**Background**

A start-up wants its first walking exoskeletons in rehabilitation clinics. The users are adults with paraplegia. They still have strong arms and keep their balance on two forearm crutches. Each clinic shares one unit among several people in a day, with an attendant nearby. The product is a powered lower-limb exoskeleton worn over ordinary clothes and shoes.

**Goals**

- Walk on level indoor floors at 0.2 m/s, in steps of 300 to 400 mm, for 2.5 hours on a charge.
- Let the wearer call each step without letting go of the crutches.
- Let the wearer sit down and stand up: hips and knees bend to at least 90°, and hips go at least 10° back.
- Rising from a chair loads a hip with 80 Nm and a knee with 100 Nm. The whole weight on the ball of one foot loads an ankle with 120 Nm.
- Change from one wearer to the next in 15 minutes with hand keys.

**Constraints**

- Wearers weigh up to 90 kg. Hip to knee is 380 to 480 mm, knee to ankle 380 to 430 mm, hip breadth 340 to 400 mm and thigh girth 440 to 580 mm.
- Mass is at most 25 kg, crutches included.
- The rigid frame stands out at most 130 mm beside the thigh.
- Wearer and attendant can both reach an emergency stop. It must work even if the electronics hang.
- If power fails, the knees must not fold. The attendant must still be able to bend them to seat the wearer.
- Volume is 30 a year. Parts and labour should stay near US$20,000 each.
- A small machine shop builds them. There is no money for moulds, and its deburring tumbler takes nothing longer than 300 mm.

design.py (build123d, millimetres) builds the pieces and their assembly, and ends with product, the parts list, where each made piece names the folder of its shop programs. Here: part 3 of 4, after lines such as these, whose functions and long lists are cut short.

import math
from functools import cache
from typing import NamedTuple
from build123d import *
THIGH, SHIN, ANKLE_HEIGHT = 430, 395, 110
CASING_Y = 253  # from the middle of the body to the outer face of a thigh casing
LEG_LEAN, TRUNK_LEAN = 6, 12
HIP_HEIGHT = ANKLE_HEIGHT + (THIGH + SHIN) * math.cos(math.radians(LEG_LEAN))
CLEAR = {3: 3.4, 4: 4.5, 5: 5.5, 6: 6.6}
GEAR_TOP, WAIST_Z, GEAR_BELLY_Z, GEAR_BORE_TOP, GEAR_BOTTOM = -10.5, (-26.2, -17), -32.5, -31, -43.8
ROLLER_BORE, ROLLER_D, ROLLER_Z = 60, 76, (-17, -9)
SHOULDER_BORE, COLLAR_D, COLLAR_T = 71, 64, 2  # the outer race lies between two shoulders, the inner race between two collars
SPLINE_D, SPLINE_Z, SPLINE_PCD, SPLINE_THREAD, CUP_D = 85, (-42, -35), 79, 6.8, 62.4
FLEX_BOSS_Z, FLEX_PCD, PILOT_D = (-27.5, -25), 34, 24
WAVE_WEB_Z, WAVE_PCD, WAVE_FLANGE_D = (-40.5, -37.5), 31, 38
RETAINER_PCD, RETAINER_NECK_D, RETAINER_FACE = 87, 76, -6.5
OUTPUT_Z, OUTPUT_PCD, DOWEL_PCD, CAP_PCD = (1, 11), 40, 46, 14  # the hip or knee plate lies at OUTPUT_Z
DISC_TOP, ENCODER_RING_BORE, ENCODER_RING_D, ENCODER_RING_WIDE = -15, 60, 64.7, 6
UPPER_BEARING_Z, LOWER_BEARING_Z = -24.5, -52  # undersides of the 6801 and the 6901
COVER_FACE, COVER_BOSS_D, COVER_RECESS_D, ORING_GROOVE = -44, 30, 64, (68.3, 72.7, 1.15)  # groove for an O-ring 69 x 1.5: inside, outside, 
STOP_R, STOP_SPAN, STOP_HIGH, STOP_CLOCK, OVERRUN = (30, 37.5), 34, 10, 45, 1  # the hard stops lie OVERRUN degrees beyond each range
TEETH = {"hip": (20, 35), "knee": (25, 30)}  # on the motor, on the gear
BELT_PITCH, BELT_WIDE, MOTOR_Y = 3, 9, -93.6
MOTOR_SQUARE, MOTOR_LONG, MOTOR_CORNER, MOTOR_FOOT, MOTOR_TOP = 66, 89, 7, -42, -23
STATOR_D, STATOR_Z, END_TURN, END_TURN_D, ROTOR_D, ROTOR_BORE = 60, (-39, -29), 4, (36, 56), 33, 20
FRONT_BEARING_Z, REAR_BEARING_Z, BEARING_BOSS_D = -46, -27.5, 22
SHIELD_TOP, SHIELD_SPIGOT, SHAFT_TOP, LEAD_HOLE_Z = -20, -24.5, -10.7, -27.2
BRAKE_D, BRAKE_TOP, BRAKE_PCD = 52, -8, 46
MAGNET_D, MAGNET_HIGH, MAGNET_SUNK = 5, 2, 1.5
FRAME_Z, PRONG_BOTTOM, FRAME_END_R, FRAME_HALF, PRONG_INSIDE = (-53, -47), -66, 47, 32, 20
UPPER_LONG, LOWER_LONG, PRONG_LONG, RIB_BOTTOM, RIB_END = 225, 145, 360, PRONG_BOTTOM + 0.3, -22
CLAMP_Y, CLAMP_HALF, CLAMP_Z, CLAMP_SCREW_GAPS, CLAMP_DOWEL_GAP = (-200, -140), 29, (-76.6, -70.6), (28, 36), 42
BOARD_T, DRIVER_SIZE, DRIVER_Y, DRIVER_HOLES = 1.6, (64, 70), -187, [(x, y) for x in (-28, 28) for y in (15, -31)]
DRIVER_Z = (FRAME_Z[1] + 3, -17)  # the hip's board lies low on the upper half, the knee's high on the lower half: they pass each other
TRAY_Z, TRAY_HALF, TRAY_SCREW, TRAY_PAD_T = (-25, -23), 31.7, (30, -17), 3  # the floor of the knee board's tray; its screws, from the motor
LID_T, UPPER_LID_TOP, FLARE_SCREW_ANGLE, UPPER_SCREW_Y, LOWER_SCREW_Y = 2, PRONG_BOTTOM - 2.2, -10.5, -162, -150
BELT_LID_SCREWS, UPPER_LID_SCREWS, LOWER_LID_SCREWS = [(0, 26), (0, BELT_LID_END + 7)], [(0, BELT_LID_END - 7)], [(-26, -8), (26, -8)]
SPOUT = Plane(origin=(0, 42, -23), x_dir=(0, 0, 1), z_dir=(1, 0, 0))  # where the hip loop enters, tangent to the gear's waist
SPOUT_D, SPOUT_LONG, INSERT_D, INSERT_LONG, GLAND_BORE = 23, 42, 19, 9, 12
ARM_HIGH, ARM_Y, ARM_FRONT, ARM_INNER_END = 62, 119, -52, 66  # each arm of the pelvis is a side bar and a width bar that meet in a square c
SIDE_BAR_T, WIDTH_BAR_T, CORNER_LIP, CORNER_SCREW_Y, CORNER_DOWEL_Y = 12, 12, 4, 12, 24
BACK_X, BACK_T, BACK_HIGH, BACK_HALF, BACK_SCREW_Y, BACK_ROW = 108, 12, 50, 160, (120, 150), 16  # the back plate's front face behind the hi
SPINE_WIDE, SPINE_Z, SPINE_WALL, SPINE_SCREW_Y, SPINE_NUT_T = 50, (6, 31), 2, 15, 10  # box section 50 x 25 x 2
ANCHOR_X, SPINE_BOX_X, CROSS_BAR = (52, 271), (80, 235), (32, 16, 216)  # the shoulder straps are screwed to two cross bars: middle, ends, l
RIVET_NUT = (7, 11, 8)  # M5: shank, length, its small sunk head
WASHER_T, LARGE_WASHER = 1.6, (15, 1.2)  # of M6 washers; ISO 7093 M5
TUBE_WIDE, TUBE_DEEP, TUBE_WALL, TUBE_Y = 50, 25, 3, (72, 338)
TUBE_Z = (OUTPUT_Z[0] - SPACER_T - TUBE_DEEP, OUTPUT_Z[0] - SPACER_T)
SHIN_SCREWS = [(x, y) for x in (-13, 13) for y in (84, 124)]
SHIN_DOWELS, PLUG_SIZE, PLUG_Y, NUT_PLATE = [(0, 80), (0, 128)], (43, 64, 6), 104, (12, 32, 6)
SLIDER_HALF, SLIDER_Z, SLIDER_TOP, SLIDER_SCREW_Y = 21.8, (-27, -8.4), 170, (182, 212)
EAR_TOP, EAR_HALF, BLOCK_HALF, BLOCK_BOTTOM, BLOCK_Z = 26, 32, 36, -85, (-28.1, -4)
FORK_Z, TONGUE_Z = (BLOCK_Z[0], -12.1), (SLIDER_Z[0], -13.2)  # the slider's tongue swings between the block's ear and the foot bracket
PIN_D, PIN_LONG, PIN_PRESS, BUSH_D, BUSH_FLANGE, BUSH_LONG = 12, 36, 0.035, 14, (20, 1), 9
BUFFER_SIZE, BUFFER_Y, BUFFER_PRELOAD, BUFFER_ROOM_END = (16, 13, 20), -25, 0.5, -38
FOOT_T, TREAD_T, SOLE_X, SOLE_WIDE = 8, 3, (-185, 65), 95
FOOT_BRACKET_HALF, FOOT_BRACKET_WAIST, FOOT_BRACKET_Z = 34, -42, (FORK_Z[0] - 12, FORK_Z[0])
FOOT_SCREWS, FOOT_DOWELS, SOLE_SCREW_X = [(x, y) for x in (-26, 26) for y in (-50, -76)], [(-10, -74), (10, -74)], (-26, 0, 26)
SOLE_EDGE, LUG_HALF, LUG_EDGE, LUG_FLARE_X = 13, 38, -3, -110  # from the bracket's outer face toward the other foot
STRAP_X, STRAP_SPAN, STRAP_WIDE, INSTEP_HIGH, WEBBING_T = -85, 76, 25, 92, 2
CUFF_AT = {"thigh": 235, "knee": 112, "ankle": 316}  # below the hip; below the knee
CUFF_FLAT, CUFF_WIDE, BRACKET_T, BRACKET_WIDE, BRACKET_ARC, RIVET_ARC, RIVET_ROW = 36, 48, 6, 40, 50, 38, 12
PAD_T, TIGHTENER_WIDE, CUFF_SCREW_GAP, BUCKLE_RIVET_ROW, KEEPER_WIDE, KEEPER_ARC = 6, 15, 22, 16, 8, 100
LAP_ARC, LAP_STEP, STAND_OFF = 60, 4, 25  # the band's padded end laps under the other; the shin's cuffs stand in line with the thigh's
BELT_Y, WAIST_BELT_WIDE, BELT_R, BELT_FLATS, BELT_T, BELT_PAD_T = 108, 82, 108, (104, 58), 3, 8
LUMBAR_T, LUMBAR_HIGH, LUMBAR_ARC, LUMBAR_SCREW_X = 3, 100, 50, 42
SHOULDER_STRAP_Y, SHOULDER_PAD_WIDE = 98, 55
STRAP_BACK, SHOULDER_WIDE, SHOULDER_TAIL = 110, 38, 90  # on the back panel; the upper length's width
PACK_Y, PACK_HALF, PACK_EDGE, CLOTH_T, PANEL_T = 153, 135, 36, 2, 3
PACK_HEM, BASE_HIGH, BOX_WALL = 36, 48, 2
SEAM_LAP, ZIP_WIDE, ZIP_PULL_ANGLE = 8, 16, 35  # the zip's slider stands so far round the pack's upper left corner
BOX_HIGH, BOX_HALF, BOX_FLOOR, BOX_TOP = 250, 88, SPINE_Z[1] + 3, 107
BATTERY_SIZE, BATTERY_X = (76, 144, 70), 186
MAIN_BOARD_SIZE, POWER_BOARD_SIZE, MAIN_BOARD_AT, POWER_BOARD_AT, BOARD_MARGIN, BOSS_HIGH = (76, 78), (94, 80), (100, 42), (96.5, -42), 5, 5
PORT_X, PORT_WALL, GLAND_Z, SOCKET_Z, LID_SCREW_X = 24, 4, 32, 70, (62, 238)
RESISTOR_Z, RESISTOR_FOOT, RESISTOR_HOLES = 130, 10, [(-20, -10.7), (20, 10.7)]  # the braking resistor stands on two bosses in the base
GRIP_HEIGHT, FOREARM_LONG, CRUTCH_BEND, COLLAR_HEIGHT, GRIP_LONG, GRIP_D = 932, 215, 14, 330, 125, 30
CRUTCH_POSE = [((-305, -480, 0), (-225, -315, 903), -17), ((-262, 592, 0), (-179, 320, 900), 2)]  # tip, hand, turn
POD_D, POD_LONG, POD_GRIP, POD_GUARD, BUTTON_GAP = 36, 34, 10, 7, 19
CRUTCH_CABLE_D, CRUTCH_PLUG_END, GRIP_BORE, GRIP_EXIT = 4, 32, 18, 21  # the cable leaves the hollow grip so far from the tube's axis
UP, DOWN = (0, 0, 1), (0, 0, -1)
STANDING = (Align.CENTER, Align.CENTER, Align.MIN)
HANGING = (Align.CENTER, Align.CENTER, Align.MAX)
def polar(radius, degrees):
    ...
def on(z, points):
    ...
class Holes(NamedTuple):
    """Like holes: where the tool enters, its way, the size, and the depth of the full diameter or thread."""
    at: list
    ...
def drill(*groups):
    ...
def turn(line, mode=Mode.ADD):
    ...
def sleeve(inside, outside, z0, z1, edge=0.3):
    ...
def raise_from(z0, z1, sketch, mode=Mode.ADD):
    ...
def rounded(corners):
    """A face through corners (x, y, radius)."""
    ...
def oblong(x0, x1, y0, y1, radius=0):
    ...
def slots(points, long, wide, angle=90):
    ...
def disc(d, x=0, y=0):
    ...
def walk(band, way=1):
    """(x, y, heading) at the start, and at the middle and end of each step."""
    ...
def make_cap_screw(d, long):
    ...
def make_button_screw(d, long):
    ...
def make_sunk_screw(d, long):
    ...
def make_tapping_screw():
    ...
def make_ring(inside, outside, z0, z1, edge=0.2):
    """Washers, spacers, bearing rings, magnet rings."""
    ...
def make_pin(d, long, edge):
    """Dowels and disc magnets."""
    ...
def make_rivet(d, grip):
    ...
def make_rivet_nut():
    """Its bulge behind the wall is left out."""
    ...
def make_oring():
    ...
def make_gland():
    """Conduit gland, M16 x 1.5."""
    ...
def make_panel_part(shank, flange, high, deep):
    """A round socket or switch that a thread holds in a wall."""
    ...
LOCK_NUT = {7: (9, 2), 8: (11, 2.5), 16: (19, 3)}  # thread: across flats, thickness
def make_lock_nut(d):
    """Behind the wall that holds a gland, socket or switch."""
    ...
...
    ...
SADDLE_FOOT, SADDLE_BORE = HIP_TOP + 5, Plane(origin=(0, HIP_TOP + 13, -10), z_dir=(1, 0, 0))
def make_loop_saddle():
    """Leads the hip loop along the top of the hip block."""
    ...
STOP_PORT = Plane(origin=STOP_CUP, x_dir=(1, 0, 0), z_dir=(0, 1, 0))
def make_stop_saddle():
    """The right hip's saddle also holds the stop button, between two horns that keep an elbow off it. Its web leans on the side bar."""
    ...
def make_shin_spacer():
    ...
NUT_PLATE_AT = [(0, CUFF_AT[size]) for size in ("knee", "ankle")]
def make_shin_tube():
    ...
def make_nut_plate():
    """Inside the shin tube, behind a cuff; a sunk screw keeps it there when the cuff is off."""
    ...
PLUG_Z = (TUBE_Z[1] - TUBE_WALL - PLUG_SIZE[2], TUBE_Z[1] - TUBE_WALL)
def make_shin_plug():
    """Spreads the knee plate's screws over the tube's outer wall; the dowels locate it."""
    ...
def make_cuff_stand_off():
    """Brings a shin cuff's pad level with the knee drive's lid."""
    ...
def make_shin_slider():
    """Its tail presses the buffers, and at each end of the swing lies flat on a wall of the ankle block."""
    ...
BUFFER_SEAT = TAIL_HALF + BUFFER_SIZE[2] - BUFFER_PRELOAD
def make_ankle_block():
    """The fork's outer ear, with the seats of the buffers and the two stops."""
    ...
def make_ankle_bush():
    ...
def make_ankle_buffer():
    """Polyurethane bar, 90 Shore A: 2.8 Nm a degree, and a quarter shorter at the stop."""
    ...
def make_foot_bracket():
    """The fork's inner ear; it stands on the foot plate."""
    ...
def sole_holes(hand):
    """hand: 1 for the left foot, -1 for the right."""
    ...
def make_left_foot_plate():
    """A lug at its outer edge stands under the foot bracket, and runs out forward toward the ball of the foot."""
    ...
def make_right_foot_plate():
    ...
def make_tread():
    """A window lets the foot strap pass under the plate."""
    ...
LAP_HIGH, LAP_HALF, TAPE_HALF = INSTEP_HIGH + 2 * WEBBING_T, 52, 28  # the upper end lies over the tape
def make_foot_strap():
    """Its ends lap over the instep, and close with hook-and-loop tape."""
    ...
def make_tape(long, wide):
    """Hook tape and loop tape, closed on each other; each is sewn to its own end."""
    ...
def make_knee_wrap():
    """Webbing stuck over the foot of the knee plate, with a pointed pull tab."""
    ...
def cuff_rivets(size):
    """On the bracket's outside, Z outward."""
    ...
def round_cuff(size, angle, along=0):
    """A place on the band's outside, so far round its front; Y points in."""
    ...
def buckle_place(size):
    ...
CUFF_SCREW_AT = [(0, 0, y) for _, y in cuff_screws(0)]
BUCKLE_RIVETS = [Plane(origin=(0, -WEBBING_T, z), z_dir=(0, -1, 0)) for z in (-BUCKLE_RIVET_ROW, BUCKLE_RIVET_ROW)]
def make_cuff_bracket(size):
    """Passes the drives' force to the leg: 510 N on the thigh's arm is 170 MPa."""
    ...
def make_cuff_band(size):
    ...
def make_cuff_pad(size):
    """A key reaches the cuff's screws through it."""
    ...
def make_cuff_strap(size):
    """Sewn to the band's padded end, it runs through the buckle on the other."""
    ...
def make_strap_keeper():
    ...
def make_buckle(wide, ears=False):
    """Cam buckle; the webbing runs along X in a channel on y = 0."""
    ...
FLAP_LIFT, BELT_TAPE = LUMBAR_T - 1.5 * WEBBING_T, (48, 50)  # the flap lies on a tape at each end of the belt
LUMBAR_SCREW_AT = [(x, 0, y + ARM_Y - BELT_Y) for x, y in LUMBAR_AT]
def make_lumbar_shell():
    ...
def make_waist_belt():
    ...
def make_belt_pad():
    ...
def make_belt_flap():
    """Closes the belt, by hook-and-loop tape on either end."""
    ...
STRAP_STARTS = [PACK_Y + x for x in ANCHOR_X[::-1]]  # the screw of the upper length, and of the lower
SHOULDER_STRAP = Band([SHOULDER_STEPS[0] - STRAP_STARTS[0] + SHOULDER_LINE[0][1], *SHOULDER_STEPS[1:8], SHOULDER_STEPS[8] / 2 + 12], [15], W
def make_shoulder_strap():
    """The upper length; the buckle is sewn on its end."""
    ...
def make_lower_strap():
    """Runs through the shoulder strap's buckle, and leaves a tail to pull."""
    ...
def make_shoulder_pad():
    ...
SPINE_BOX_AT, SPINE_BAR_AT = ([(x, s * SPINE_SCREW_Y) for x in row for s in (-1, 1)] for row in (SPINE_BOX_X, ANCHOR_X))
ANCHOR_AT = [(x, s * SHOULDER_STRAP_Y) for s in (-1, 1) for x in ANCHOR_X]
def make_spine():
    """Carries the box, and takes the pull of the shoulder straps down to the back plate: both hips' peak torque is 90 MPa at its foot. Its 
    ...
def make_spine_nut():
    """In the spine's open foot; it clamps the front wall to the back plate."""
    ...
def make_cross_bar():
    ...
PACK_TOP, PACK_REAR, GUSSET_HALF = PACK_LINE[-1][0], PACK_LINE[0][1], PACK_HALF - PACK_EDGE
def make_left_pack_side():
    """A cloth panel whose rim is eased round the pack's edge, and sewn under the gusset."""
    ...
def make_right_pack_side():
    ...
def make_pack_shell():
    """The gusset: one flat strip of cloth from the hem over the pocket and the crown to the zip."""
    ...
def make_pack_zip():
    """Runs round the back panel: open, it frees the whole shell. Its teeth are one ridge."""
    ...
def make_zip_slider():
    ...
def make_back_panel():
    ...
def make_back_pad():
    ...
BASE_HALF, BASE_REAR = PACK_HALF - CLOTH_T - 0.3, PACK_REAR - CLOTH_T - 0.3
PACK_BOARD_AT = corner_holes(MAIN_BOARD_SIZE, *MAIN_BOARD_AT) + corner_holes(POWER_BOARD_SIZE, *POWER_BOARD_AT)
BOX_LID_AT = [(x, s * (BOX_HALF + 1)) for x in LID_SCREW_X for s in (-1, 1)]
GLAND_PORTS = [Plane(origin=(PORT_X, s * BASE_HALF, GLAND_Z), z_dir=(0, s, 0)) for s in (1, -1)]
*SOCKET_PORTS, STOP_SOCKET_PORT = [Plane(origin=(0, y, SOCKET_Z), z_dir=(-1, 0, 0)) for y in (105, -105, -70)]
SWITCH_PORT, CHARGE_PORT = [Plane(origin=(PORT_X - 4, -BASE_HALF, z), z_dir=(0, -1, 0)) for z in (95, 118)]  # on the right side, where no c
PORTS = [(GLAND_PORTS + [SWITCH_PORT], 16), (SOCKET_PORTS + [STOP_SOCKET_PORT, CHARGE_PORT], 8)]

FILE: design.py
RESISTOR = Plane(origin=(RESISTOR_FOOT, 0, RESISTOR_Z), x_dir=(0, 1, 0), z_dir=(1, 0, 0))


def base_tub(grow, front):
    half, rear = BASE_HALF + grow, BASE_REAR + grow
    radius = PACK_EDGE - CLOTH_T + grow
    with BuildPart() as body:
        extrude(Plane.YZ.offset(-grow) * rounded([(-half, front, 0), (half, front, 0), (half, rear, radius), (-half, rear, radius)]), BASE_HIGH, dir=(1, 0, 0))
        fillet(body.faces().sort_by(Axis.X)[0].edges().sort_by(Axis.Z)[1:], 8 + grow)
    return body.part


def make_electronics_box():
    """Battery bay and board bay, on a base that closes the pack's underside and carries its sockets and its switch."""
    outside, room = base_tub(0, 0.5), base_tub(-BOX_WALL, 0)
    long, wide, _ = BATTERY_SIZE
    inner, tie = BOX_HALF - BOX_WALL, BASE_HALF - BOX_WALL / 2
    with BuildPart() as box:
        add(outside)
        add(room, mode=Mode.SUBTRACT)
        raise_from(0, SPINE_Z[1], oblong(-1, BASE_HIGH, -SPINE_WIDE / 2 - 0.3, SPINE_WIDE / 2 + 0.3), Mode.SUBTRACT)
        raise_from(SPINE_Z[1], BOX_FLOOR, oblong(BOX_WALL / 2, BASE_HIGH, -BOX_HALF, BOX_HALF) + oblong(BASE_HIGH - 10, BASE_HIGH, -tie, tie))
        raise_from(SPINE_Z[1], BOX_TOP, oblong(BASE_HIGH, BOX_HIGH, -BOX_HALF, BOX_HALF))
        raise_from(BOX_FLOOR, BOX_TOP, oblong(BASE_HIGH, BOX_HIGH - BOX_WALL, -inner, inner), Mode.SUBTRACT)
        raise_from(BOX_FLOOR, BOX_FLOOR + 24, oblong(BATTERY_X - long / 2 - 2.3, BATTERY_X + long / 2 + 2.3, -wide / 2 - 2.3, wide / 2 + 2.3, 4))
        raise_from(BOX_FLOOR, BOX_TOP, oblong(BATTERY_X - long / 2 - 0.3, BATTERY_X + long / 2 + 0.3, -wide / 2 - 0.3, wide / 2 + 0.3, 2), Mode.SUBTRACT)
        for x, y in BOX_LID_AT:
            raise_from(SPINE_Z[1], BOX_TOP, disc(8, x, y))
        for x, y in PACK_BOARD_AT:
            raise_from(BOX_FLOOR, BOX_FLOOR + BOSS_HIGH, disc(7, x, y))
        drill(Holes(on(BOX_TOP, BOX_LID_AT), DOWN, PILOT_HOLE, 10), Holes(on(BOX_FLOOR + BOSS_HIGH, PACK_BOARD_AT), DOWN, PILOT_HOLE, BOSS_HIGH + 3),
              Holes(on(SPINE_Z[1], SPINE_BOX_AT), UP, CLEAR[5], BOX_FLOOR - SPINE_Z[1]))
        with Locations(*[RESISTOR.shift_origin(RESISTOR.from_local_coords(p)) for p in RESISTOR_HOLES]):
            Cylinder(4, RESISTOR_FOOT - BOX_WALL / 2, align=HANGING)
            Cylinder(PILOT_HOLE / 2, RESISTOR_FOOT - BOX_WALL / 2, align=HANGING, mode=Mode.SUBTRACT)
        for ports, d in PORTS:
            with Locations(*ports):
                Cylinder(d / 2 + 3, PORT_WALL, align=HANGING)
                Cylinder(d / 2 + 0.15, PORT_WALL, align=HANGING, mode=Mode.SUBTRACT)
    return box.part


def make_brake_resistor():
    with BuildPart() as resistor:
        raise_from(0, 2, oblong(-25, 25, -14.5, 14.5, 1))
        raise_from(2, 15, oblong(-25, 25, -7, 7))
        drill(Holes(on(0, RESISTOR_HOLES), UP, 3.2, 2))
    return resistor.part


def make_box_lid():
    with BuildPart() as lid:
        raise_from(BOX_TOP, BOX_TOP + LID_T, oblong(BASE_HIGH + 1, BOX_HIGH, -BOX_HALF - 6, BOX_HALF + 6, 5))
        raise_from(BOX_TOP, BOX_TOP + LID_T, slots([(MAIN_BOARD_AT[0], 14 * k) for k in range(-4, 5)], 44, 4, 0), Mode.SUBTRACT)
        drill(Holes(on(BOX_TOP, BOX_LID_AT), UP, CLEAR[3], LID_T))
    return lid.part


def make_battery():
    with BuildPart() as battery:
        with Locations((BATTERY_X, 0, BOX_FLOOR)):
            Box(*BATTERY_SIZE, align=STANDING)
        fillet(battery.edges(), 4)
    return battery.part


def make_battery_pad():
    """Foam under the lid; it is squeezed by a quarter."""
    with BuildPart() as pad:
        raise_from(BOX_TOP - 4, BOX_TOP, oblong(BATTERY_X - 28, BATTERY_X + 28, -55, 55, 5))
    return pad.part


# ---------------------------------------------------------------- Crutches
FOREARM = Pos(0, 0, GRIP_HEIGHT) * Rot(0, CRUTCH_BEND, 0)
GRIP_AXIS = GRIP_HEIGHT - 6
CABLE_WAY = Holes([(-GRIP_EXIT, -GRIP_D / 2, GRIP_AXIS)], (0, 1, 0), 7, GRIP_D / 2)  # in the grip alone: the tube stays as its maker rated it
GRIP = Pos(0, 0, GRIP_AXIS) * Rot(0, -90, 0)
POD = GRIP * Pos(0, 0, GRIP_LONG - POD_GRIP)
BUTTON_AT = [(0, s * BUTTON_GAP / 2, POD_LONG) for s in (-1, 1)]
POD_SCREW = Location(Plane(origin=(-POD_D / 2, 0, POD_GRIP / 2), z_dir=(-1, 0, 0)))  # from below


def crutch_bore(d):
    with BuildPart() as bar:
        with BuildLine() as line:
            FilletPolyline((0, 0, COLLAR_HEIGHT - 15), (0, 0, GRIP_HEIGHT + 25), (FOREARM * Pos(0, 0, FOREARM_LONG)).position, radius=70)
        with BuildSketch(Plane.XY.offset(COLLAR_HEIGHT - 15)):
            Circle(d / 2)
        sweep(path=line.line)
    return bar.part


def make_crutch_tube():
    outside, bore = crutch_bore(22), crutch_bore(19.2)
    with BuildPart() as tube:
        add(outside)
        add(bore, mode=Mode.SUBTRACT)
        turn(sleeve(19.2, 26, COLLAR_HEIGHT - 16, COLLAR_HEIGHT + 16, 1))
        drill(Holes([(11, 0, COLLAR_HEIGHT + 50 + 25 * k) for k in range(8)], (-1, 0, 0), 6, 3))
        with Locations(FOREARM * Pos(-11, 0, FOREARM_LONG - 18)):
            Box(24, 25, 38)
            Cylinder(4, 29, rotation=(90, 0, 0))  # the heads of the cuff's pivot
        with Locations(FOREARM * Pos(10, 0, FOREARM_LONG - 55) * Rot(0, 90, 0)):
            Cylinder(3, 10, align=STANDING)  # the button that sets the cuff's height
    return tube.part


def make_crutch_leg():
    with BuildPart() as leg:
        turn(sleeve(16.4, 19, 10, COLLAR_HEIGHT + 240))
        with Locations(Plane(origin=(8.5, 0, COLLAR_HEIGHT + 150), z_dir=(1, 0, 0))):
            Cylinder(2.95, 4.5, align=STANDING)
    return leg.part


def make_crutch_tip():
    with BuildPart() as tip:
        turn([(0, 10), (19, 10), (19, 56), (28, 56, 2), (31, 30), (40, 12), (40, 0, 3), (0, 0)])
    return tip.part


def make_crutch_grip():
    tube = crutch_bore(22)
    with BuildPart() as grip:
        with Locations(GRIP):
            Cylinder(GRIP_D / 2, GRIP_LONG, align=STANDING)
            with Locations((0, 0, GRIP_EXIT + 11)):
                Cylinder(GRIP_D / 2 + 3, 6)
            with Locations((0, 0, 14)):
                Cylinder(GRIP_BORE / 2, GRIP_LONG, align=STANDING, mode=Mode.SUBTRACT)
        add(tube, mode=Mode.SUBTRACT)
        drill(CABLE_WAY, Holes([(POD_GRIP / 2 - GRIP_LONG, 0, GRIP_AXIS)], DOWN, PILOT_HOLE, GRIP_D))
    return grip.part


def make_crutch_cuff():
    with BuildPart() as cuff:
        extrude(FOREARM * Pos(-73, 0, FOREARM_LONG - 14) * sector(47, 50, -152, 152), 24, both=True)
    return cuff.part


def make_grommet():
    """Grips the cable where it leaves the grip; its barb catches behind the wall."""
    neck, wall = CABLE_WAY.d, (GRIP_D - GRIP_BORE) / 2 + 1.1
    with BuildPart() as grommet:
        turn([(CRUTCH_CABLE_D, 7), (11, 7, 1), (14, 0), (neck, 0), (neck, -wall), (neck + 1.4, -wall), (neck - 1, -wall - 2), (CRUTCH_CABLE_D, -wall - 2)])
    return grommet.part


def make_crutch_plug():
    with BuildPart() as plug:
        turn([(0, CRUTCH_PLUG_END), (7, CRUTCH_PLUG_END, 0.5), (10, 22), (10, 15), (12, 15, 0.5), (12, 6, 0.5), (5, 6), (5, 5), (0, 5)])
    return plug.part


def make_button_pod():
    """Pushed onto the grip's end and screwed: one button starts or ends walking, the other calls a step. Its rim stands above both, so that a knock presses neither."""
    rim = POD_LONG + POD_GUARD
    with BuildPart() as pod:
        turn([(0, POD_LONG), (POD_D - 5, POD_LONG), (POD_D - 5, rim, 0.6), (POD_D, rim, 1), (POD_D, 0, 1), (GRIP_D + 0.2, 0, 0.6), (GRIP_D + 0.2, POD_GRIP), (GRIP_D - 1, POD_GRIP),
              (GRIP_D - 1, POD_LONG - PORT_WALL), (0, POD_LONG - PORT_WALL)])
        drill(Holes(BUTTON_AT, DOWN, 7.3, PORT_WALL), Holes([POD_SCREW.position], (1, 0, 0), CLEAR[3], 4))
    return pod.part


# ---------------------------------------------------------------- Where things stand: left leg first
REAR = (1, -1)  # the sign of a leg's X that points backward
SIDES = [Location(Plane(origin=(0, -b * CASING_Y, 0), x_dir=(b, 0, 0), z_dir=(0, -b, 0))) for b in REAR]
TRUNK = Pos(0, 0, HIP_HEIGHT) * Rot(0, -TRUNK_LEAN, 0)
BLOCKS = [TRUNK * side for side in SIDES]
HIPS = [Pos(0, 0, HIP_HEIGHT) * Rot(0, -LEG_LEAN, 0) * side for side in SIDES]
KNEES = [hip * Pos(0, -THIGH) * Rot(0, 0, 180) for hip in HIPS]
ANKLE_X = (THIGH + SHIN) * math.sin(math.radians(LEG_LEAN))
ANKLES = [Pos(ANKLE_X, 0, ANKLE_HEIGHT) * side for side in SIDES]
SOLES = [Pos(ANKLE_X, -b * (CASING_Y + FOOT_BRACKET_Z[1]), TREAD_T) for b in REAR]
GEARS, OUTPUTS = HIPS + KNEES, BLOCKS + KNEES
MOTORS = [gear * Pos(0, MOTOR_Y) for gear in GEARS]
RETAINERS = [gear * Rot(0, 0, b * STOP_CLOCK) for gear, b in zip(GEARS, REAR * 2)]
DRIVERS = [gear * Pos(0, DRIVER_Y, DRIVER_Z[k // 2]) for k, gear in enumerate(GEARS)]
OVER = Rot(0, 180, 0)
ENCODERS = [motor * Pos(0, 0, BRAKE_TOP + BOARD_T) * OVER for motor in MOTORS]
SPOUTS = [hip * Location(Plane(origin=(b * SPOUT_LONG, *tuple(SPOUT.origin)[1:]), z_dir=(b, 0, 0))) for hip, b in zip(HIPS, REAR)]
BACK = TRUNK * Location(Plane(origin=(BACK_X, 0, ARM_Y), x_dir=(0, 1, 0), z_dir=(1, 0, 0)))
WIDTH_BARS = [BACK * Pos(0, 0, BACK_T) * Rot(0, 0, a) for a in (180, 0)]
SIDE_BARS = [block * Pos(0, ARM_Y, CORNER_Y - CASING_Y) * Rot(0, 0, a) for block, a in zip(BLOCKS, (0, 180))]
WAIST = TRUNK * Pos(BACK_X, 0, BELT_Y) * Rot(0, 0, 90)
PACK = TRUNK * Location(Plane(origin=(BACK_X + BACK_T - SPINE_Z[0], 0, PACK_Y), x_dir=UP, z_dir=(1, 0, 0)))
SHOULDERS, LOWER_STRAPS = ([TRUNK * Location(Plane(origin=(STRAP_BACK, -b * SHOULDER_STRAP_Y, z), x_dir=UP, z_dir=(0, -1, 0))) for b in REAR] for z in STRAP_STARTS)
BELT_FRONT = WAIST * Pos(0, 2 * BELT_R + BELT_FLATS[1]) * Rot(0, 0, 180)
FOOT_STRAPS = [at * Location(Plane(origin=(STRAP_X, b * (SOLE_EDGE + SOLE_WIDE / 2), 0), x_dir=(0, 1, 0), z_dir=(1, 0, 0))) for at, b in zip(SOLES, REAR)]
STOP = BLOCKS[1] * Location(STOP_PORT)


def facing_in(frame, y, z, forward):
    """A band's place on a link: its X along the link's X times forward, its Y toward the wearer."""
    return frame * Location(Plane(origin=(0, y, z), x_dir=(forward, 0, 0), z_dir=(0, forward, 0)))


def on_band(band, step):
    x, y, heading = walk(band)[2 * step + 1]
    return Pos(x, y) * Rot(0, 0, heading)


CUFFS = {"thigh": [facing_in(hip, -CUFF_AT["thigh"], CLAMP_Z[0], -b) for hip, b in zip(HIPS, REAR)],
         **{size: [facing_in(knee, CUFF_AT[size], TUBE_Z[0] - STAND_OFF, b) for knee, b in zip(KNEES, REAR)] for size in ("knee", "ankle")}}
ALL_CUFFS = [(size, at) for size in CUFFS for at in CUFFS[size]]
SHOULDER_BUCKLES = [at * on_band(SHOULDER_STRAP, 8) * Pos(SHOULDER_STRAP.ahead[-1] / 2 - 12, -WEBBING_T / 2) for at in SHOULDERS]


def crutch_place(tip, hand, turn_by):
    axis = (Vector(hand) - Vector(tip)).normalized()
    back = Vector(polar(1, turn_by))
    rise = 20 * math.hypot(axis.X, axis.Y) - 1  # the tip stands on its edge
    return Location(Plane(origin=Vector(tip) + Vector(0, 0, rise), x_dir=back - axis * back.dot(axis), z_dir=axis))


CRUTCHES = [crutch_place(*pose) for pose in CRUTCH_POSE]


def each(frames, points, z=0, turned=Location()):
    """The places of a pattern on each of the frames."""
    return [frame * Pos(p[0], p[1], p[2] if len(p) > 2 else z) * turned for frame in frames for p in points]


def cover_screw_places(frames, screws):
    return [frame * Location(Plane(origin=p, z_dir=out).offset(thick)) for frame in frames for p, out, thick in screws]


def placed(places, piece):
    return [place * piece for place in places]


CENTRE, TO_Y, FROM_Y = [(0, 0)], Rot(-90, 0, 0), Rot(90, 0, 0)

if __name__ == "__main__":
    assembly = Compound(children=[
        BACK * make_back_plate(),  # Back plate-1
        *placed(WIDTH_BARS, make_width_bar()),  # Width bar
        *placed(SIDE_BARS, make_side_bar()),  # Side bar
        *placed(each(WIDTH_BARS, CORNER_DOWEL_AT, -8), make_pin(5, 16, 0.5)),  # Corner dowel
        *placed(each(WIDTH_BARS, CORNER_SCREW_AT, WIDTH_BAR_T), make_sunk_screw(6, 20)),  # Corner screw
        *placed(each([BACK], BACK_AT, BACK_T + WIDTH_BAR_T), make_ring(6.4, 18, 0, WASHER_T)),  # Width washer
        *placed(each([BACK], BACK_AT, BACK_T + WIDTH_BAR_T + WASHER_T), make_cap_screw(6, 25)),  # Width screw
        *placed(BLOCKS, make_hip_plate()),  # Hip plate
        *placed(each(BLOCKS, ARM_AT, OUTPUT_Z[0] - SIDE_BAR_T, OVER), make_cap_screw(6, 20)),  # Arm screw
        BLOCKS[0] * make_loop_saddle(),  # Loop saddle-1
        BLOCKS[1] * make_stop_saddle(),  # Stop saddle-1
        STOP * make_stop_button(),  # Stop button-1

        STOP * make_lock_nut(16),  # Stop nut-1
        *placed(each(BLOCKS, [(x, SADDLE_FOOT, z) for x, _, z in SADDLE_AT], 0, TO_Y), make_button_screw(4, 12)),  # Saddle screw

        *placed(GEARS, make_gear_housing()),  # Gear housing
        *placed(GEARS, make_ring(68.3, ROLLER_D, *ROLLER_Z, 0.3)),  # Roller outer race
        *placed(OUTPUTS, make_ring(ROLLER_BORE, 67.9, *ROLLER_Z, 0.3)),  # Roller inner race
        *placed(OUTPUTS, make_ring(ROLLER_BORE + 0.1, COLLAR_D, *SHIM_Z, 0.02)),  # Race shim
        *placed(OUTPUTS, make_output_flange()),  # Output flange
        *placed(each(OUTPUTS, DOWEL_AT, OUTPUT_Z[0] - 6), make_pin(4, 12, 0.4)),  # Output dowel
        *placed(RETAINERS, make_bearing_retainer()),  # Bearing retainer
        *placed(GEARS, make_lip_seal()),  # Lip seal
        *placed(each(RETAINERS, RETAINER_AT, RETAINER_FACE), make_button_screw(3, 10)),  # Retainer screw
        *placed(each(GEARS, HOUSING_DOWEL_AT, WAIST_Z[1]), make_pin(4, 10, 0.4)),  # Stop dowel
        *placed(OUTPUTS, make_clamp_disc()),  # Clamp disc
        *placed(OUTPUTS, make_ring(ENCODER_RING_BORE, ENCODER_RING_D, FLEX_BOSS_Z[1], FLEX_BOSS_Z[1] + ENCODER_RING_WIDE)),  # Encoder ring
        *placed([gear * Location(READ_HEAD) for gear in GEARS], make_read_head()),  # Read head
        *placed(each([gear * Location(READ_HEAD) for gear in GEARS], READ_HEAD_AT, 2), make_button_screw(3, 6)),  # Read head screw
        *placed(OUTPUTS, make_flexspline()),  # Flexspline
        *placed(each(OUTPUTS, FLEX_AT, FLEX_BOSS_Z[0], OVER), make_cap_screw(5, 20)),  # Flexspline screw
        *placed(GEARS, make_circular_spline()),  # Circular spline
        *placed(GEARS, make_wave_generator()),  # Wave generator
        *placed(each(GEARS, WAVE_AT, WAVE_WEB_Z[1]), make_button_screw(3, 6)),  # Wave screw
        *placed(GEARS, make_input_shaft()),  # Input shaft
        *placed(each(GEARS, CENTRE, UPPER_BEARING_Z), make_ring(12, 14.9, 0, 5)),  # Upper input inner race
        *placed(each(GEARS, CENTRE, UPPER_BEARING_Z), make_ring(15.3, 21, 0, 5, 0.3)),  # Upper input outer race
        *placed(each(GEARS, CENTRE, LOWER_BEARING_Z), make_ring(12, 15.8, 0, 6)),  # Lower input inner race
        *placed(each(GEARS, CENTRE, LOWER_BEARING_Z), make_ring(16.3, 24, 0, 6, 0.3)),  # Lower input outer race
        *placed(GEARS, make_input_cover()),  # Input cover
        *placed(each(GEARS, CENTRE, SPLINE_Z[1] + ORING_GROOVE[2] / 2), make_oring()),  # Housing O-ring
        *placed(each(GEARS, CENTRE, SPLINE_Z[0] - ORING_GROOVE[2] / 2), make_oring()),  # Cover O-ring
        *placed(each(GEARS, KEEPING_AT, FRAME_Z[1], OVER), make_cap_screw(3, 18)),  # Keeping screw
        *placed(each(GEARS, MOUNTING_AT, SPLINE_SCREW_Z, OVER), make_cap_screw(3, 20)),  # Spline screw
        *placed(each(OUTPUTS, OUTPUT_AT, OUTPUT_Z[1]), make_cap_screw(6, 20)),  # Output screw
        *placed(OUTPUTS, make_cap_skirt()),  # Cap skirt
        *placed(OUTPUTS, make_cap_rim()),  # Cap rim
        *placed(each(OUTPUTS, CAP_AT, CAP_SCREW_Z), make_cap_screw(3, 12)),  # Cap screw
        *placed(OUTPUTS, make_cap_face()),  # Cap face

        *placed(MOTORS, make_motor_housing()),  # Motor housing
        *placed(MOTORS, make_stator()),  # Stator
        *placed(MOTORS, make_ring(ROTOR_BORE, ROTOR_D, *STATOR_Z, 0.3)),  # Rotor
        *placed(MOTORS, make_motor_shaft()),  # Motor shaft
        *placed(each(MOTORS, on(FRONT_BEARING_Z, CENTRE) + on(REAR_BEARING_Z, CENTRE)), make_ring(8, 10.6, 0, 5)),  # Motor inner race
        *placed(each(MOTORS, on(FRONT_BEARING_Z, CENTRE) + on(REAR_BEARING_Z, CENTRE)), make_ring(11, 16, 0, 5, 0.3)),  # Motor outer race
        *placed(MOTORS, make_end_shield()),  # End shield
        *placed(each(MOTORS, SHIELD_AT, SHIELD_TOP), make_button_screw(3, 8)),  # Shield screw
        *placed(each(MOTORS, CENTRE, SHAFT_TOP - MAGNET_SUNK), make_pin(MAGNET_D, MAGNET_HIGH, 0.2)),  # Encoder magnet
        *placed(MOTORS[2:], make_brake_body()),  # Brake body
        *placed(MOTORS[2:], make_brake_disc()),  # Brake disc
        *placed(each(MOTORS[:2], BRAKE_AT), make_ring(3.2, 6, SHIELD_TOP, BRAKE_TOP)),  # Encoder spacer
        *placed(ENCODERS, make_encoder_board()),  # Encoder board
        *placed(each(MOTORS, BRAKE_AT, BRAKE_TOP + BOARD_T), make_button_screw(3, 18)),  # Encoder screw
        *placed(each(MOTORS, MOTOR_AT, MOTOR_FOOT), make_cap_screw(4, 10)),  # Motor screw
        *placed(MOTORS, make_pulley_spacer()),  # Pulley spacer
        *placed(MOTORS[:2], make_pulley(TEETH["hip"][0])),  # Hip motor pulley
        *placed(HIPS, make_pulley(TEETH["hip"][1])),  # Hip gear pulley
        *placed(MOTORS[2:], make_pulley(TEETH["knee"][0])),  # Knee motor pulley
        *placed(KNEES, make_pulley(TEETH["knee"][1])),  # Knee gear pulley
        *placed(each(MOTORS, CENTRE, PULLEY_SCREW_Z, OVER), make_button_screw(5, 8)),  # Motor pulley screw
        *placed(each(GEARS, CENTRE, PULLEY_SCREW_Z, OVER), make_button_screw(5, 8)),  # Gear pulley screw
        *placed(HIPS, make_drive_belt("hip")),  # Hip belt
        *placed(KNEES, make_drive_belt("knee")),  # Knee belt

        *placed(HIPS, make_upper_frame()),  # Upper frame
        *placed(KNEES, make_lower_frame()),  # Lower frame
        *placed(each(KNEES, PRONG_STOP_AT, PRONG_BOTTOM, OVER), make_button_screw(3, 8)),  # Prong stop
        *placed(each(HIPS, CLAMP_DOWEL_AT, RIB_BOTTOM - 8), make_pin(5, 16, 0.5)),  # Clamp dowel
        *placed(HIPS, make_thigh_clamp()),  # Thigh clamp
        *placed(each(HIPS, CLAMP_AT, CLAMP_SCREW_Z, OVER), make_cap_screw(6, 20)),  # Clamp screw
        *placed(each(HIPS, DRIVER_AT), make_ring(3.2, 6, FRAME_Z[1], DRIVER_Z[0])),  # Driver spacer
        *placed(KNEES, make_board_tray()),  # Board tray
        *placed(each(MOTORS[2:], TRAY_AT, SHIELD_TOP + TRAY_PAD_T), make_button_screw(3, 6)),  # Tray screw
        *placed(DRIVERS, make_driver_board()),  # Driver board
        *placed(each(HIPS, DRIVER_AT, DRIVER_Z[0] + BOARD_T), make_button_screw(3, 10)),  # Driver screw
        *placed(each(KNEES, DRIVER_AT, DRIVER_Z[1] + BOARD_T), make_tapping_screw()),  # Knee board screw
        HIPS[0] * make_left_hip_hood(),  # Left hip hood-1
        HIPS[1] * make_right_hip_hood(),  # Right hip hood-1
        *placed(KNEES, make_knee_hood()),  # Knee hood
        *placed(cover_screw_places(GEARS, HOOD_SCREWS), make_sunk_screw(3, 10)),  # Hood screw
        *placed(HIPS, make_upper_cover()),  # Upper cover
        *placed(KNEES, make_lower_cover()),  # Lower cover
        *placed(cover_screw_places(HIPS, UPPER_COVER_SCREWS), make_sunk_screw(3, 10)),  # Upper cover screw
        *placed(cover_screw_places(KNEES, LOWER_COVER_SCREWS), make_sunk_screw(3, 10)),  # Lower cover screw
        *placed(HIPS, make_belt_lid()),  # Belt lid
        *placed(HIPS, make_upper_lid()),  # Upper lid
        *placed(KNEES, make_lower_lid()),  # Lower lid
        *placed(each(HIPS, BELT_LID_SCREWS, UPPER_LID_Z[0], OVER), make_button_screw(3, 8)),  # Belt lid screw
        *placed(each(HIPS, UPPER_LID_SCREWS, UPPER_LID_Z[0], OVER), make_button_screw(3, 8)),  # Upper lid screw
        *placed(each(KNEES, LOWER_LID_SCREWS, PRONG_BOTTOM - LID_T, OVER), make_button_screw(3, 8)),  # Lower lid screw
        *placed(SPOUTS, make_ring(16, INSERT_D, -INSERT_LONG, 0)),  # Gland insert
        *placed(SPOUTS, make_gland()),  # Thigh gland

        *placed([KNEES[0], KNEES[1] * Pos(0, 0, sum(OUTPUT_Z)) * OVER], make_knee_plate()),  # Knee plate
        *placed(each(KNEES, SHIN_DOWELS, PLUG_Z[0]), make_pin(6, 24, 0.6)),  # Shin dowel
        *placed(KNEES, make_shin_spacer()),  # Shin spacer
        *placed(KNEES, make_shin_tube()),  # Shin tube
        *placed(KNEES, make_shin_plug()),  # Shin plug
        *placed(each(KNEES, NUT_PLATE_AT, TUBE_Z[0] + TUBE_WALL), make_nut_plate()),  # Nut plate
        *placed(each(KNEES, NUT_PLATE_AT, TUBE_Z[0], OVER), make_sunk_screw(3, 8)),  # Nut plate screw
        *placed(each(KNEES, NUT_PLATE_AT, TUBE_Z[0]), make_cuff_stand_off()),  # Cuff stand-off
        *placed(each(KNEES, SHIN_SCREWS, PLUG_Z[0], OVER), make_cap_screw(6, 25)),  # Shin screw
        *placed([facing_in(knee, PLUG_Y - 2, OUTPUT_Z[1], b) for knee, b in zip(KNEES, REAR)], make_knee_wrap()),  # Knee wrap
        *placed(KNEES, make_shin_slider()),  # Shin slider
        *placed(each(KNEES, [(0, y) for y in SLIDER_SCREW_Y], TUBE_Z[0], OVER), make_ring(6.4, 18, 0, WASHER_T)),  # Slider washer
        *placed(each(KNEES, [(0, y) for y in SLIDER_SCREW_Y], TUBE_Z[0] - WASHER_T, OVER), make_button_screw(6, 22)),  # Slider screw
        *placed(each(ANKLES, CENTRE, BLOCK_Z[1] + 1 - PIN_LONG), make_pin(PIN_D, PIN_LONG, 1)),  # Ankle pin
        *placed(ANKLES, make_ankle_block()),  # Ankle block
        *placed([ankle * at for ankle in ANKLES for at in (Pos(0, 0, FORK_Z[1]) * OVER, Pos(0, 0, FORK_Z[0]))], make_ankle_bush()),  # Ankle bush
        *placed([ankle * Location(Plane(origin=(s * BUFFER_SEAT, BUFFER_Y, sum(FORK_Z) / 2), x_dir=(0, 1, 0), z_dir=(-s, 0, 0))) for ankle in ANKLES for s in (-1, 1)], make_ankle_buffer()),  # Ankle buffer
        *placed(ANKLES, make_foot_bracket()),  # Foot bracket
        *placed(each(ANKLES, FOOT_DOWELS, FORK_Z[0] - 10), make_pin(6, 20, 0.6)),  # Foot dowel
        *placed(each(ANKLES, FOOT_SCREWS, FOOT_BRACKET_Z[0], OVER), make_sunk_screw(6, 20)),  # Foot screw
        SOLES[0] * make_left_foot_plate(),  # Left foot plate-1
        SOLES[1] * make_right_foot_plate(),  # Right foot plate-1
        *placed([at * Pos(p) * OVER for at, b in zip(SOLES, REAR) for p in sole_holes(b)[0].at], make_sunk_screw(6, 20)),  # Sole screw
        *placed([SOLES[0], SOLES[1] * Pos(0, 0, -TREAD_T) * Rot(180, 0, 0)], make_tread()),  # Tread
        *placed(FOOT_STRAPS, make_foot_strap()),  # Foot strap
        *placed(each(FOOT_STRAPS, [(0, INSTEP_HIGH + WEBBING_T / 2)]), make_tape(2 * TAPE_HALF, STRAP_WIDE)),  # Foot tape

        *placed(CUFFS["thigh"], make_cuff_bracket("thigh")),  # Thigh cuff bracket
        *placed(CUFFS["thigh"], make_cuff_band("thigh")),  # Thigh cuff band
        *placed(CUFFS["thigh"], make_cuff_pad("thigh")),  # Thigh cuff pad
        *placed([at * buckle_place("thigh") * Pos(0, -BRACKET_T) for at in CUFFS["thigh"]], make_cuff_strap("thigh")),  # Thigh cuff strap
        *placed(CUFFS["knee"], make_cuff_bracket("knee")),  # Knee cuff bracket
        *placed(CUFFS["knee"], make_cuff_band("knee")),  # Knee cuff band
        *placed(CUFFS["knee"], make_cuff_pad("knee")),  # Knee cuff pad
        *placed([at * buckle_place("knee") * Pos(0, -BRACKET_T) for at in CUFFS["knee"]], make_cuff_strap("knee")),  # Knee cuff strap
        *placed(CUFFS["ankle"], make_cuff_bracket("ankle")),  # Ankle cuff bracket
        *placed(CUFFS["ankle"], make_cuff_band("ankle")),  # Ankle cuff band
        *placed(CUFFS["ankle"], make_cuff_pad("ankle")),  # Ankle cuff pad
        *placed([at * buckle_place("ankle") * Pos(0, -BRACKET_T) for at in CUFFS["ankle"]], make_cuff_strap("ankle")),  # Ankle cuff strap
        *placed([at * buckle_place(size) for size, at in ALL_CUFFS], make_buckle(TIGHTENER_WIDE, True)),  # Cuff buckle
        *placed([at * buckle_place(size) * Location(rivet) for size, at in ALL_CUFFS for rivet in BUCKLE_RIVETS], make_rivet(3, 2 * WEBBING_T)),  # Buckle rivet
        *placed([at * round_cuff(size, KEEPER_ARC) * Rot(0, 90, 0) for size, at in ALL_CUFFS], make_strap_keeper()),  # Strap keeper
        *placed([at * Location(rivet) for size, at in ALL_CUFFS for rivet in cuff_rivets(size)], make_rivet(4, BRACKET_T + WEBBING_T)),  # Cuff rivet
        *placed(each(CUFFS["thigh"], [(0, BRACKET_T, z) for _, _, z in CUFF_SCREW_AT], 0, TO_Y), make_button_screw(5, 12)),  # Thigh cuff screw
        *placed(each(CUFFS["knee"] + CUFFS["ankle"], [(0, BRACKET_T, z) for _, _, z in CUFF_SCREW_AT], 0, TO_Y), make_button_screw(5, 40)),  # Shin cuff screw

        WAIST * make_lumbar_shell(),  # Lumbar shell-1
        WAIST * make_waist_belt(),  # Waist belt-1
        WAIST * make_belt_pad(),  # Belt pad-1
        BELT_FRONT * make_belt_flap(),  # Belt flap-1
        *placed(each([BELT_FRONT], [(s * (BELT_FLATS[0] - BELT_TAPE[0]) / 2, FLAP_LIFT + WEBBING_T) for s in (-1, 1)]), make_tape(*BELT_TAPE)),  # Belt tape
        *placed(each([WAIST * Pos(0, LUMBAR_T + BELT_T)], LUMBAR_SCREW_AT, 0, TO_Y), make_ring(5.3, LARGE_WASHER[0], 0, LARGE_WASHER[1])),  # Lumbar washer
        *placed(each([WAIST * Pos(0, LUMBAR_T + BELT_T + LARGE_WASHER[1])], LUMBAR_SCREW_AT, 0, TO_Y), make_button_screw(5, 16)),  # Lumbar screw
        PACK * make_spine(),  # Spine-1
        PACK * make_spine_nut(),  # Spine nut-1
        *placed(each([BACK], SPINE_AT, 0, OVER), make_sunk_screw(6, 25)),  # Spine screw
        *placed(each([PACK], SPINE_BAR_AT, SPINE_Z[0], OVER) + each([PACK], SPINE_BOX_AT, SPINE_Z[1]), make_rivet_nut()),  # Rivet nut
        *placed(each([PACK], [(x, 0) for x in ANCHOR_X]), make_cross_bar()),  # Cross bar
        *placed(each([PACK], SPINE_BAR_AT, 0, OVER), make_sunk_screw(5, 16)),  # Cross bar screw
        PACK * make_electronics_box(),  # Electronics box-1
        *placed(each([PACK], SPINE_BOX_AT, BOX_FLOOR), make_button_screw(5, 12)),  # Box screw
        PACK * Pos(*MAIN_BOARD_AT, BOX_FLOOR + BOSS_HIGH) * make_main_board(),  # Main board-1
        PACK * Pos(*POWER_BOARD_AT, BOX_FLOOR + BOSS_HIGH) * make_power_board(),  # Power board-1
        *placed(each([PACK], PACK_BOARD_AT, BOX_FLOOR + BOSS_HIGH + BOARD_T), make_tapping_screw()),  # Board screw
        PACK * Location(RESISTOR) * make_brake_resistor(),  # Brake resistor-1
        *placed(each([PACK * Location(RESISTOR)], RESISTOR_HOLES, 2), make_tapping_screw()),  # Resistor screw
        PACK * make_battery(),  # Battery-1
        PACK * make_battery_pad(),  # Battery pad-1
        PACK * make_box_lid(),  # Box lid-1
        *placed(each([PACK], BOX_LID_AT, BOX_TOP + LID_T), make_tapping_screw()),  # Box lid screw
        *placed([PACK * Location(port) for port in GLAND_PORTS], make_gland()),  # Pack gland
        *placed([PACK * Location(port) for port in SOCKET_PORTS], make_panel_part(8, 11, 6, 13)),  # Crutch socket
        PACK * Location(CHARGE_PORT) * make_panel_part(8, 10, 2, 13),  # Charge socket-1
        PACK * Location(SWITCH_PORT) * make_panel_part(16, 19, 3, 24),  # Main switch-1
        PACK * Location(STOP_SOCKET_PORT) * make_panel_part(8, 11, 6, 13),  # Stop socket-1
        PACK * Location(STOP_SOCKET_PORT) * make_crutch_plug(),  # Stop plug-1
        *placed([PACK * Location(port) for port in GLAND_PORTS], make_lock_nut(16)),  # Gland nut
        PACK * Location(SWITCH_PORT) * make_lock_nut(16),  # Switch nut-1
        *placed([PACK * Location(port) for port in PORTS[1][0]], make_lock_nut(8)),  # Socket nut
        PACK * make_back_panel(),  # Back panel-1
        PACK * make_back_pad(),  # Back pad-1
        PACK * Location(Plane(origin=(PACK_HEM + 10, 0, PACK_REAR), x_dir=(1, 0, 0), z_dir=(0, -1, 0))) * make_pack_shell(),  # Pack shell-1
        PACK * make_left_pack_side(),  # Left pack side-1
        PACK * make_right_pack_side(),  # Right pack side-1
        PACK * Pos(PACK_TOP, 0, ZIP_WIDE / 2) * Rot(0, 0, 90) * make_pack_zip(),  # Pack zip-1
        PACK * Pos(PACK_TOP - PACK_EDGE, GUSSET_HALF, ZIP_WIDE / 2) * Rot(0, 0, -ZIP_PULL_ANGLE) * Pos(0, PACK_EDGE + 1) * TO_Y * make_zip_slider(),  # Zip slider-1
        *placed(SHOULDERS, make_shoulder_strap()),  # Shoulder strap
        *placed(LOWER_STRAPS, make_lower_strap()),  # Lower strap
        *placed(each([PACK], ANCHOR_AT, -PANEL_T - WEBBING_T, OVER), make_ring(5.3, LARGE_WASHER[0], 0, LARGE_WASHER[1])),  # Anchor washer
        *placed(each([PACK], ANCHOR_AT, -PANEL_T - WEBBING_T - LARGE_WASHER[1], OVER), make_button_screw(5, 12)),  # Anchor screw
        *placed([at * on_band(SHOULDER_STRAP, 2) for at in SHOULDERS], make_shoulder_pad()),  # Shoulder pad
        *placed(SHOULDER_BUCKLES, make_buckle(STRAP_WIDE)),  # Shoulder buckle

        *placed(CRUTCHES, make_crutch_tube()),  # Crutch tube
        *placed(CRUTCHES, make_crutch_leg()),  # Crutch leg
        *placed(CRUTCHES, make_crutch_tip()),  # Crutch tip
        *placed(CRUTCHES, make_crutch_grip()),  # Crutch grip
        *placed(CRUTCHES, make_crutch_cuff()),  # Crutch cuff
        *placed(each(CRUTCHES, CABLE_WAY.at, 0, FROM_Y), make_grommet()),  # Grommet
        *placed([PACK * Location(port) for port in SOCKET_PORTS], make_crutch_plug()),  # Crutch plug
        *placed([at * POD for at in CRUTCHES], make_button_pod()),  # Button pod
        *placed([at * POD * POD_SCREW for at in CRUTCHES], make_tapping_screw()),  # Pod screw
        *placed(each([at * POD for at in CRUTCHES], BUTTON_AT), make_push_button()),  # Step button
        *placed(each([at * POD for at in CRUTCHES], BUTTON_AT), make_lock_nut(7)),  # Button nut
    ])

    # ------------------------------------------------------------ Pieces
    BLACK, BRIGHT, STEEL, NYLON, WEBBING = "#232427 anodised", "aluminium", "blackened steel", "#26272a plastic", "#1b1b1d fabric"
    AL6061, AL7075, CRMO = "aluminium 6061-T6", "aluminium 7075-T6", "alloy steel 42CrMo4"
    MADE = [
        (AL7075, BLACK, ["Gear housing", "Bearing retainer", "Upper frame", "Lower frame", "Thigh clamp", "Shin slider", "Ankle block", "Back plate", "Width bar", "Side bar", "Cross bar",
                         "Thigh cuff bracket", "Knee cuff bracket", "Ankle cuff bracket"]),
        (AL7075, BRIGHT, ["Output flange", "Clamp disc", "Knee plate", "Foot bracket", "Left foot plate", "Right foot plate", "Spine nut"]),
        (AL6061, BLACK, ["Hip plate", "Shin spacer", "Shin tube", "Cuff stand-off", "Spine"]),
        (AL6061, BRIGHT, ["Input cover", "Motor housing", "End shield", "Cap rim", "Shin plug"]),
        (CRMO, STEEL, ["Input shaft", "Pulley spacer", "Nut plate"]),
        ("stainless steel 303", "stainless steel", ["Motor shaft"]),
        ("PA12", NYLON, ["Left hip hood", "Right hip hood", "Knee hood", "Upper cover", "Lower cover", "Cap skirt", "Loop saddle", "Stop saddle", "Board tray", "Electronics box", "Button pod"]),
        ("ABS", NYLON, ["Belt lid", "Upper lid", "Lower lid", "Cap face", "Box lid", "Lumbar shell"]),
        ("rubber NR", "black rubber", ["Tread"]),
        ("TPE", "black rubber", ["Ankle buffer"]),
        ("foam", "#222224 foam", ["Thigh cuff pad", "Knee cuff pad", "Ankle cuff pad", "Belt pad", "Battery pad", "Shoulder pad", "Back pad"]),
        ("fabric", WEBBING, ["Thigh cuff band", "Knee cuff band", "Ankle cuff band", "Waist belt", "Belt flap", "Shoulder strap", "Lower strap", "Back panel", "Pack shell",
                             "Left pack side", "Right pack side", "Foot strap", "Knee wrap", "Strap keeper"]),
        ("fabric", "#a4a6aa fabric", ["Thigh cuff strap", "Knee cuff strap", "Ankle cuff strap"]),
        ("FR4", "green", ["Driver board", "Encoder board", "Main board", "Power board"]),
    ]
    SCREWS = {  # class 12.9, button and sunk heads 10.9; every machine screw has a locking patch on its thread
        "ISO4762 M3x12": ["Cap screw"], "ISO4762 M3x18": ["Keeping screw"], "ISO4762 M3x20": ["Spline screw"], "ISO4762 M4x10": ["Motor screw"], "ISO4762 M5x20": ["Flexspline screw"],
        "ISO4762 M6x20": ["Output screw", "Arm screw", "Clamp screw"], "ISO4762 M6x25": ["Width screw", "Shin screw"],
        "ISO7380 M3x6": ["Wave screw", "Read head screw", "Tray screw"], "ISO7380 M3x8": ["Shield screw", "Prong stop", "Belt lid screw", "Upper lid screw", "Lower lid screw"],
        "ISO7380 M3x10": ["Retainer screw", "Driver screw"], "ISO7380 M3x18": ["Encoder screw"], "ISO7380 M4x12": ["Saddle screw"], "ISO7380 M5x8": ["Motor pulley screw", "Gear pulley screw"],
        "ISO7380 M5x12": ["Thigh cuff screw", "Anchor screw", "Box screw"], "ISO7380 M5x16": ["Lumbar screw"], "ISO7380 M5x40": ["Shin cuff screw"], "ISO7380 M6x22": ["Slider screw"],
        "TAPPING 2.9x9.5": ["Board screw", "Knee board screw", "Resistor screw", "Box lid screw", "Pod screw"],
    }
    STANDARD = {
        "ISO10642 M3x8": ["Nut plate screw"], "ISO10642 M3x10": ["Hood screw", "Upper cover screw", "Lower cover screw"], "ISO10642 M5x16": ["Cross bar screw"],
        "ISO10642 M6x20": ["Corner screw", "Foot screw", "Sole screw"], "ISO10642 M6x25": ["Spine screw"],
        "ISO2338 4x12": ["Output dowel"], "ISO2338 5x16": ["Corner dowel", "Clamp dowel"], "ISO2338 6x20": ["Foot dowel"], "ISO2338 6x24": ["Shin dowel"],
        "RIVET 4x8": ["Cuff rivet"], "RIVET 3x4": ["Buckle rivet"],
        "ORING 69x1.5": ["Housing O-ring", "Cover O-ring"], "BEARING 6801": ["Upper input inner race", "Upper input outer race"],
        "BEARING 6901": ["Lower input inner race", "Lower input outer race"], "BEARING 688": ["Motor inner race", "Motor outer race"],
    }

    def unit(name, material, finish, grams, *threads):
        """threads: (male, d, pitch, from z, to z)"""
        listed = [{"male": male, "d": d, "pitch": pitch, "from": [0, 0, z0], "to": [0, 0, z1]} for male, d, pitch, z0, z1 in threads]
        return {"bought": name, "material": material, "finish": finish, "grams": grams, **({"threads": listed} if listed else {})}

    # The roller ring is full of rollers, with no cage: about 11.7 kN static, or 390 Nm of tilt. Walking tilts a hip with about 110 Nm, a stumble on one foot with 365.
    ROLLER, REDUCER = "crossed-roller bearing CRBS608V, 60 x 76 x 8", "strain wave reducer set CSD-25-160-2A, 75 Nm average, 123 Nm peak"
    KIT = "frameless brushless motor 60 x 18, 24 V 150 W, 0.05 Nm/A, 0.39 Nm rated at 3800 rpm, 1.2 Nm peak"

    BRAKE, ZIP = "spring-applied brake with hand release, 24 V 7 W, 0.8 Nm, 52 x 12", "open-ended coil zip, size 5, 810 long"
    CRUTCH, GLAND, CONNECTOR = "forearm crutch, tubes 22 and 19", "conduit gland M16 x 1.5 with strain relief", "keyed locking plug and panel socket M8 x 1"
    POLES = {"Crutch": 3, "Stop": 4}  # neither plug enters the other's socket
    UNITS = {
        "Roller outer race": unit(ROLLER, "steel", "steel", 52), "Roller inner race": unit(ROLLER, "steel", "steel", 46),
        "Circular spline": unit(REDUCER, "steel", "steel", 120), "Flexspline": unit(REDUCER, "steel", "steel", 35), "Wave generator": unit(REDUCER, "steel", "steel", 85),
        "Stator": unit(KIT, "steel", "copper", 135), "Rotor": unit(KIT, "steel", "steel", 38),
        "Brake body": unit(BRAKE, "steel", STEEL, 120), "Brake disc": unit(BRAKE, "steel", "steel", 12),
        "Lip seal": unit("shaft lip seal G 55 x 63 x 5", "rubber NBR", "black rubber", 4),
        "Encoder magnet": unit("encoder magnet 5 x 2, NdFeB N35SH, magnetised across its diameter", "steel", "nickel", 0.3),
        "Encoder ring": unit("two-track magnet ring 60 x 64.7 x 6", "steel", STEEL, 15),
        "Read head": unit("absolute encoder read head for a two-track ring, 5 V, SSI, flanged", "aluminium", BLACK, 3),
        "Race shim": unit("shim ring 60 x 64, 0.2 to 0.34 thick in steps of 0.02", "steel", "steel", 0.6),
        "Stop dowel": unit("hardened dowel pin ISO 8734 4 m6 x 10", "steel", "steel", 1), "Ankle pin": unit("hardened dowel pin ISO 8734 12 m6 x 36", "stainless steel 420", "stainless steel", 31),
        "Rivet nut": unit("blind rivet nut M5, knurled, small head", "steel", "zinc steel", 1.7, (False, 5, 0.8, -4, -RIVET_NUT[1])),
        **{f"{joint.title()} {on_what} pulley": unit(f"timing pulley HTD 3M, {teeth} teeth, D-bore 8", "aluminium", BRIGHT, round(teeth ** 2 / 60))
           for joint in TEETH for on_what, teeth in zip(("motor", "gear"), TEETH[joint])},
        **dict.fromkeys(["Hip belt", "Knee belt"], unit("timing belt HTD 270-3M-9", "rubber CR", "black rubber", 6)),
        **dict.fromkeys(["Lumbar washer", "Anchor washer"], unit("large washer ISO 7093 M5", "steel", STEEL, 1.5)),
        "Encoder spacer": unit("spacer 3.2 x 6 x 12", "aluminium", BRIGHT, 1), "Driver spacer": unit("spacer 3.2 x 6 x 3", "aluminium", BRIGHT, 0.2),
        **dict.fromkeys(["Width washer", "Slider washer"], unit("large washer ISO 7093 M6", "steel", STEEL, 3)),
        "Ankle bush": unit("steel-backed PTFE flanged plain bush 12 x 14 x 9, 140 MPa", "steel", "zinc steel", 4),
        "Foot tape": unit("hook-and-loop tape, 25 wide", "fabric", WEBBING, 1), "Belt tape": unit("hook-and-loop tape, 50 wide", "fabric", WEBBING, 2),
        "Pack zip": unit(ZIP, "fabric", WEBBING, 14), "Zip slider": unit(ZIP, "zinc", "nickel", 3),
        "Cuff buckle": unit("cam buckle for 15 webbing", "acetal (POM)", NYLON, 5), "Shoulder buckle": unit("cam buckle for 25 webbing", "acetal (POM)", NYLON, 8),
        "Thigh gland": unit(GLAND, "PA6", NYLON, 7, (True, 16, 1.5, 0, -8)), "Pack gland": unit(GLAND, "PA6", NYLON, 7, (True, 16, 1.5, 0, -8)),
        "Gland insert": unit("threaded insert M16 x 1.5, 19 x 9", "brass", "brass", 6, (False, 16, 1.5, 0, -INSERT_LONG)),
        **{name: unit(f"lock nut M{d} x {pitch}", "brass", "nickel", round(d * d / 90, 1), (False, d, pitch, -PORT_WALL, -PORT_WALL - LOCK_NUT[d][1]))
           for name, d, pitch in (("Gland nut", 16, 1.5), ("Switch nut", 16, 1), ("Stop nut", 16, 1), ("Socket nut", 8, 1), ("Button nut", 7, 0.75))},
        "Battery": unit("lithium-ion battery pack 7S4P, 25.2 V 11.6 Ah 292 Wh, 40 A, with protection and thermistor", "PVC", "blue plastic", 1450),
        **{f"{name} socket": unit(f"{CONNECTOR}, {poles} poles", "brass", "nickel", 6, (True, 8, 1, 0, -8)) for name, poles in POLES.items()},
        **{f"{name} plug": unit(f"{CONNECTOR}, {poles} poles", "PA6", NYLON, 3) for name, poles in POLES.items()},
        "Brake resistor": unit("aluminium-clad resistor 6.8 ohm 50 W, 250 W for 5 s", "aluminium", "#c9a545 anodised", 30),
        "Grommet": unit("strain-relief grommet for 4 cable", "rubber", "black rubber", 1),
        "Charge socket": unit("charging socket 5.5 x 2.1, 29.4 V 2 A", "brass", "nickel", 4, (True, 8, 1, 0, -8)),
        "Main switch": unit("latching push switch 16 mm, 36 V 3 A", "stainless steel", "stainless steel", 16, (True, 16, 1, 0, -8)),
        "Stop button": unit("emergency stop switch 16 mm, normally closed, 36 V 3 A", "PA6", "red plastic", 22, (True, 16, 1, 0, -10)),
        "Step button": unit("push switch 7 mm, momentary, 12 V 0.5 A", "brass", "chrome", 3, (True, 7, 0.75, 0, -7)),
        "Crutch tube": unit(CRUTCH, "aluminium", "#dcdde0 paint", 260), "Crutch leg": unit(CRUTCH, "aluminium", "#dcdde0 paint", 110),
        "Crutch tip": unit(CRUTCH, "rubber", "#3a3a3c rubber", 55), "Crutch grip": unit(CRUTCH, "PP", NYLON, 85), "Crutch cuff": unit(CRUTCH, "PP", NYLON, 50),
    }
    pieces = {
        **{name: {"folder": name.lower().replace(" ", "_").replace("-", "_"), "material": material, "finish": finish} for material, finish, names in MADE for name in names},
        **{name: {"bought": size, "finish": STEEL} for size, names in SCREWS.items() for name in names},
        **{name: {"bought": size} for size, names in STANDARD.items() for name in names},
        **UNITS,
    }

    # ------------------------------------------------------------ Bodies. Drives 0 and 1 are the hips, 2 and 3 the knees.
    PER_UNIT = {
        "Retainer screw": len(RETAINER_AT), "Spline screw": len(MOUNTING_AT), "Output screw": len(OUTPUT_AT), "Flexspline screw": len(FLEX_AT), "Cap screw": len(CAP_AT),
        **dict.fromkeys(["Width washer", "Width screw", "Arm screw", "Stop dowel", "Wave screw", "Shield screw", "Motor screw", "Driver spacer", "Driver screw", "Knee board screw", "Clamp screw",
                         "Upper cover screw", "Lower cover screw", "Shin screw", "Foot screw", "Cuff rivet"], 4),
        **dict.fromkeys(["Hood screw", "Sole screw"], 3),
        **dict.fromkeys(["Corner dowel", "Corner screw", "Saddle screw", "Output dowel", "Read head screw", "Keeping screw", "Motor inner race", "Motor outer race", "Encoder spacer", "Encoder screw",
                         "Tray screw", "Prong stop", "Clamp dowel", "Belt lid screw", "Lower lid screw", "Shin dowel", "Nut plate", "Nut plate screw", "Cuff stand-off", "Slider washer", "Slider screw",
                         "Ankle bush", "Ankle buffer", "Foot dowel", "Buckle rivet", "Thigh cuff screw", "Shin cuff screw", "Step button", "Button nut"], 2),
    }

    def of(k, *names):
        """The copies of these pieces in the k-th drive, leg or cuff."""
        return [f"{name}-{k * PER_UNIT.get(name, 1) + n + 1}" for name in names for n in range(PER_UNIT.get(name, 1))]

    def one(k, name):
        return of(k, name)[0]

    def first(count, name):
        return [f"{name}-{n + 1}" for n in range(count)]

    LEGS = ("left", "right")
    DRIVES = [f"{leg} {joint}" for joint in ("hip", "knee") for leg in LEGS]
    CARRIERS = [f"{leg} {half} thigh" for half in ("upper", "lower") for leg in LEGS]
    CRUTCH_PARTS = ("Crutch tube", "Crutch leg", "Crutch tip", "Crutch grip", "Crutch cuff")
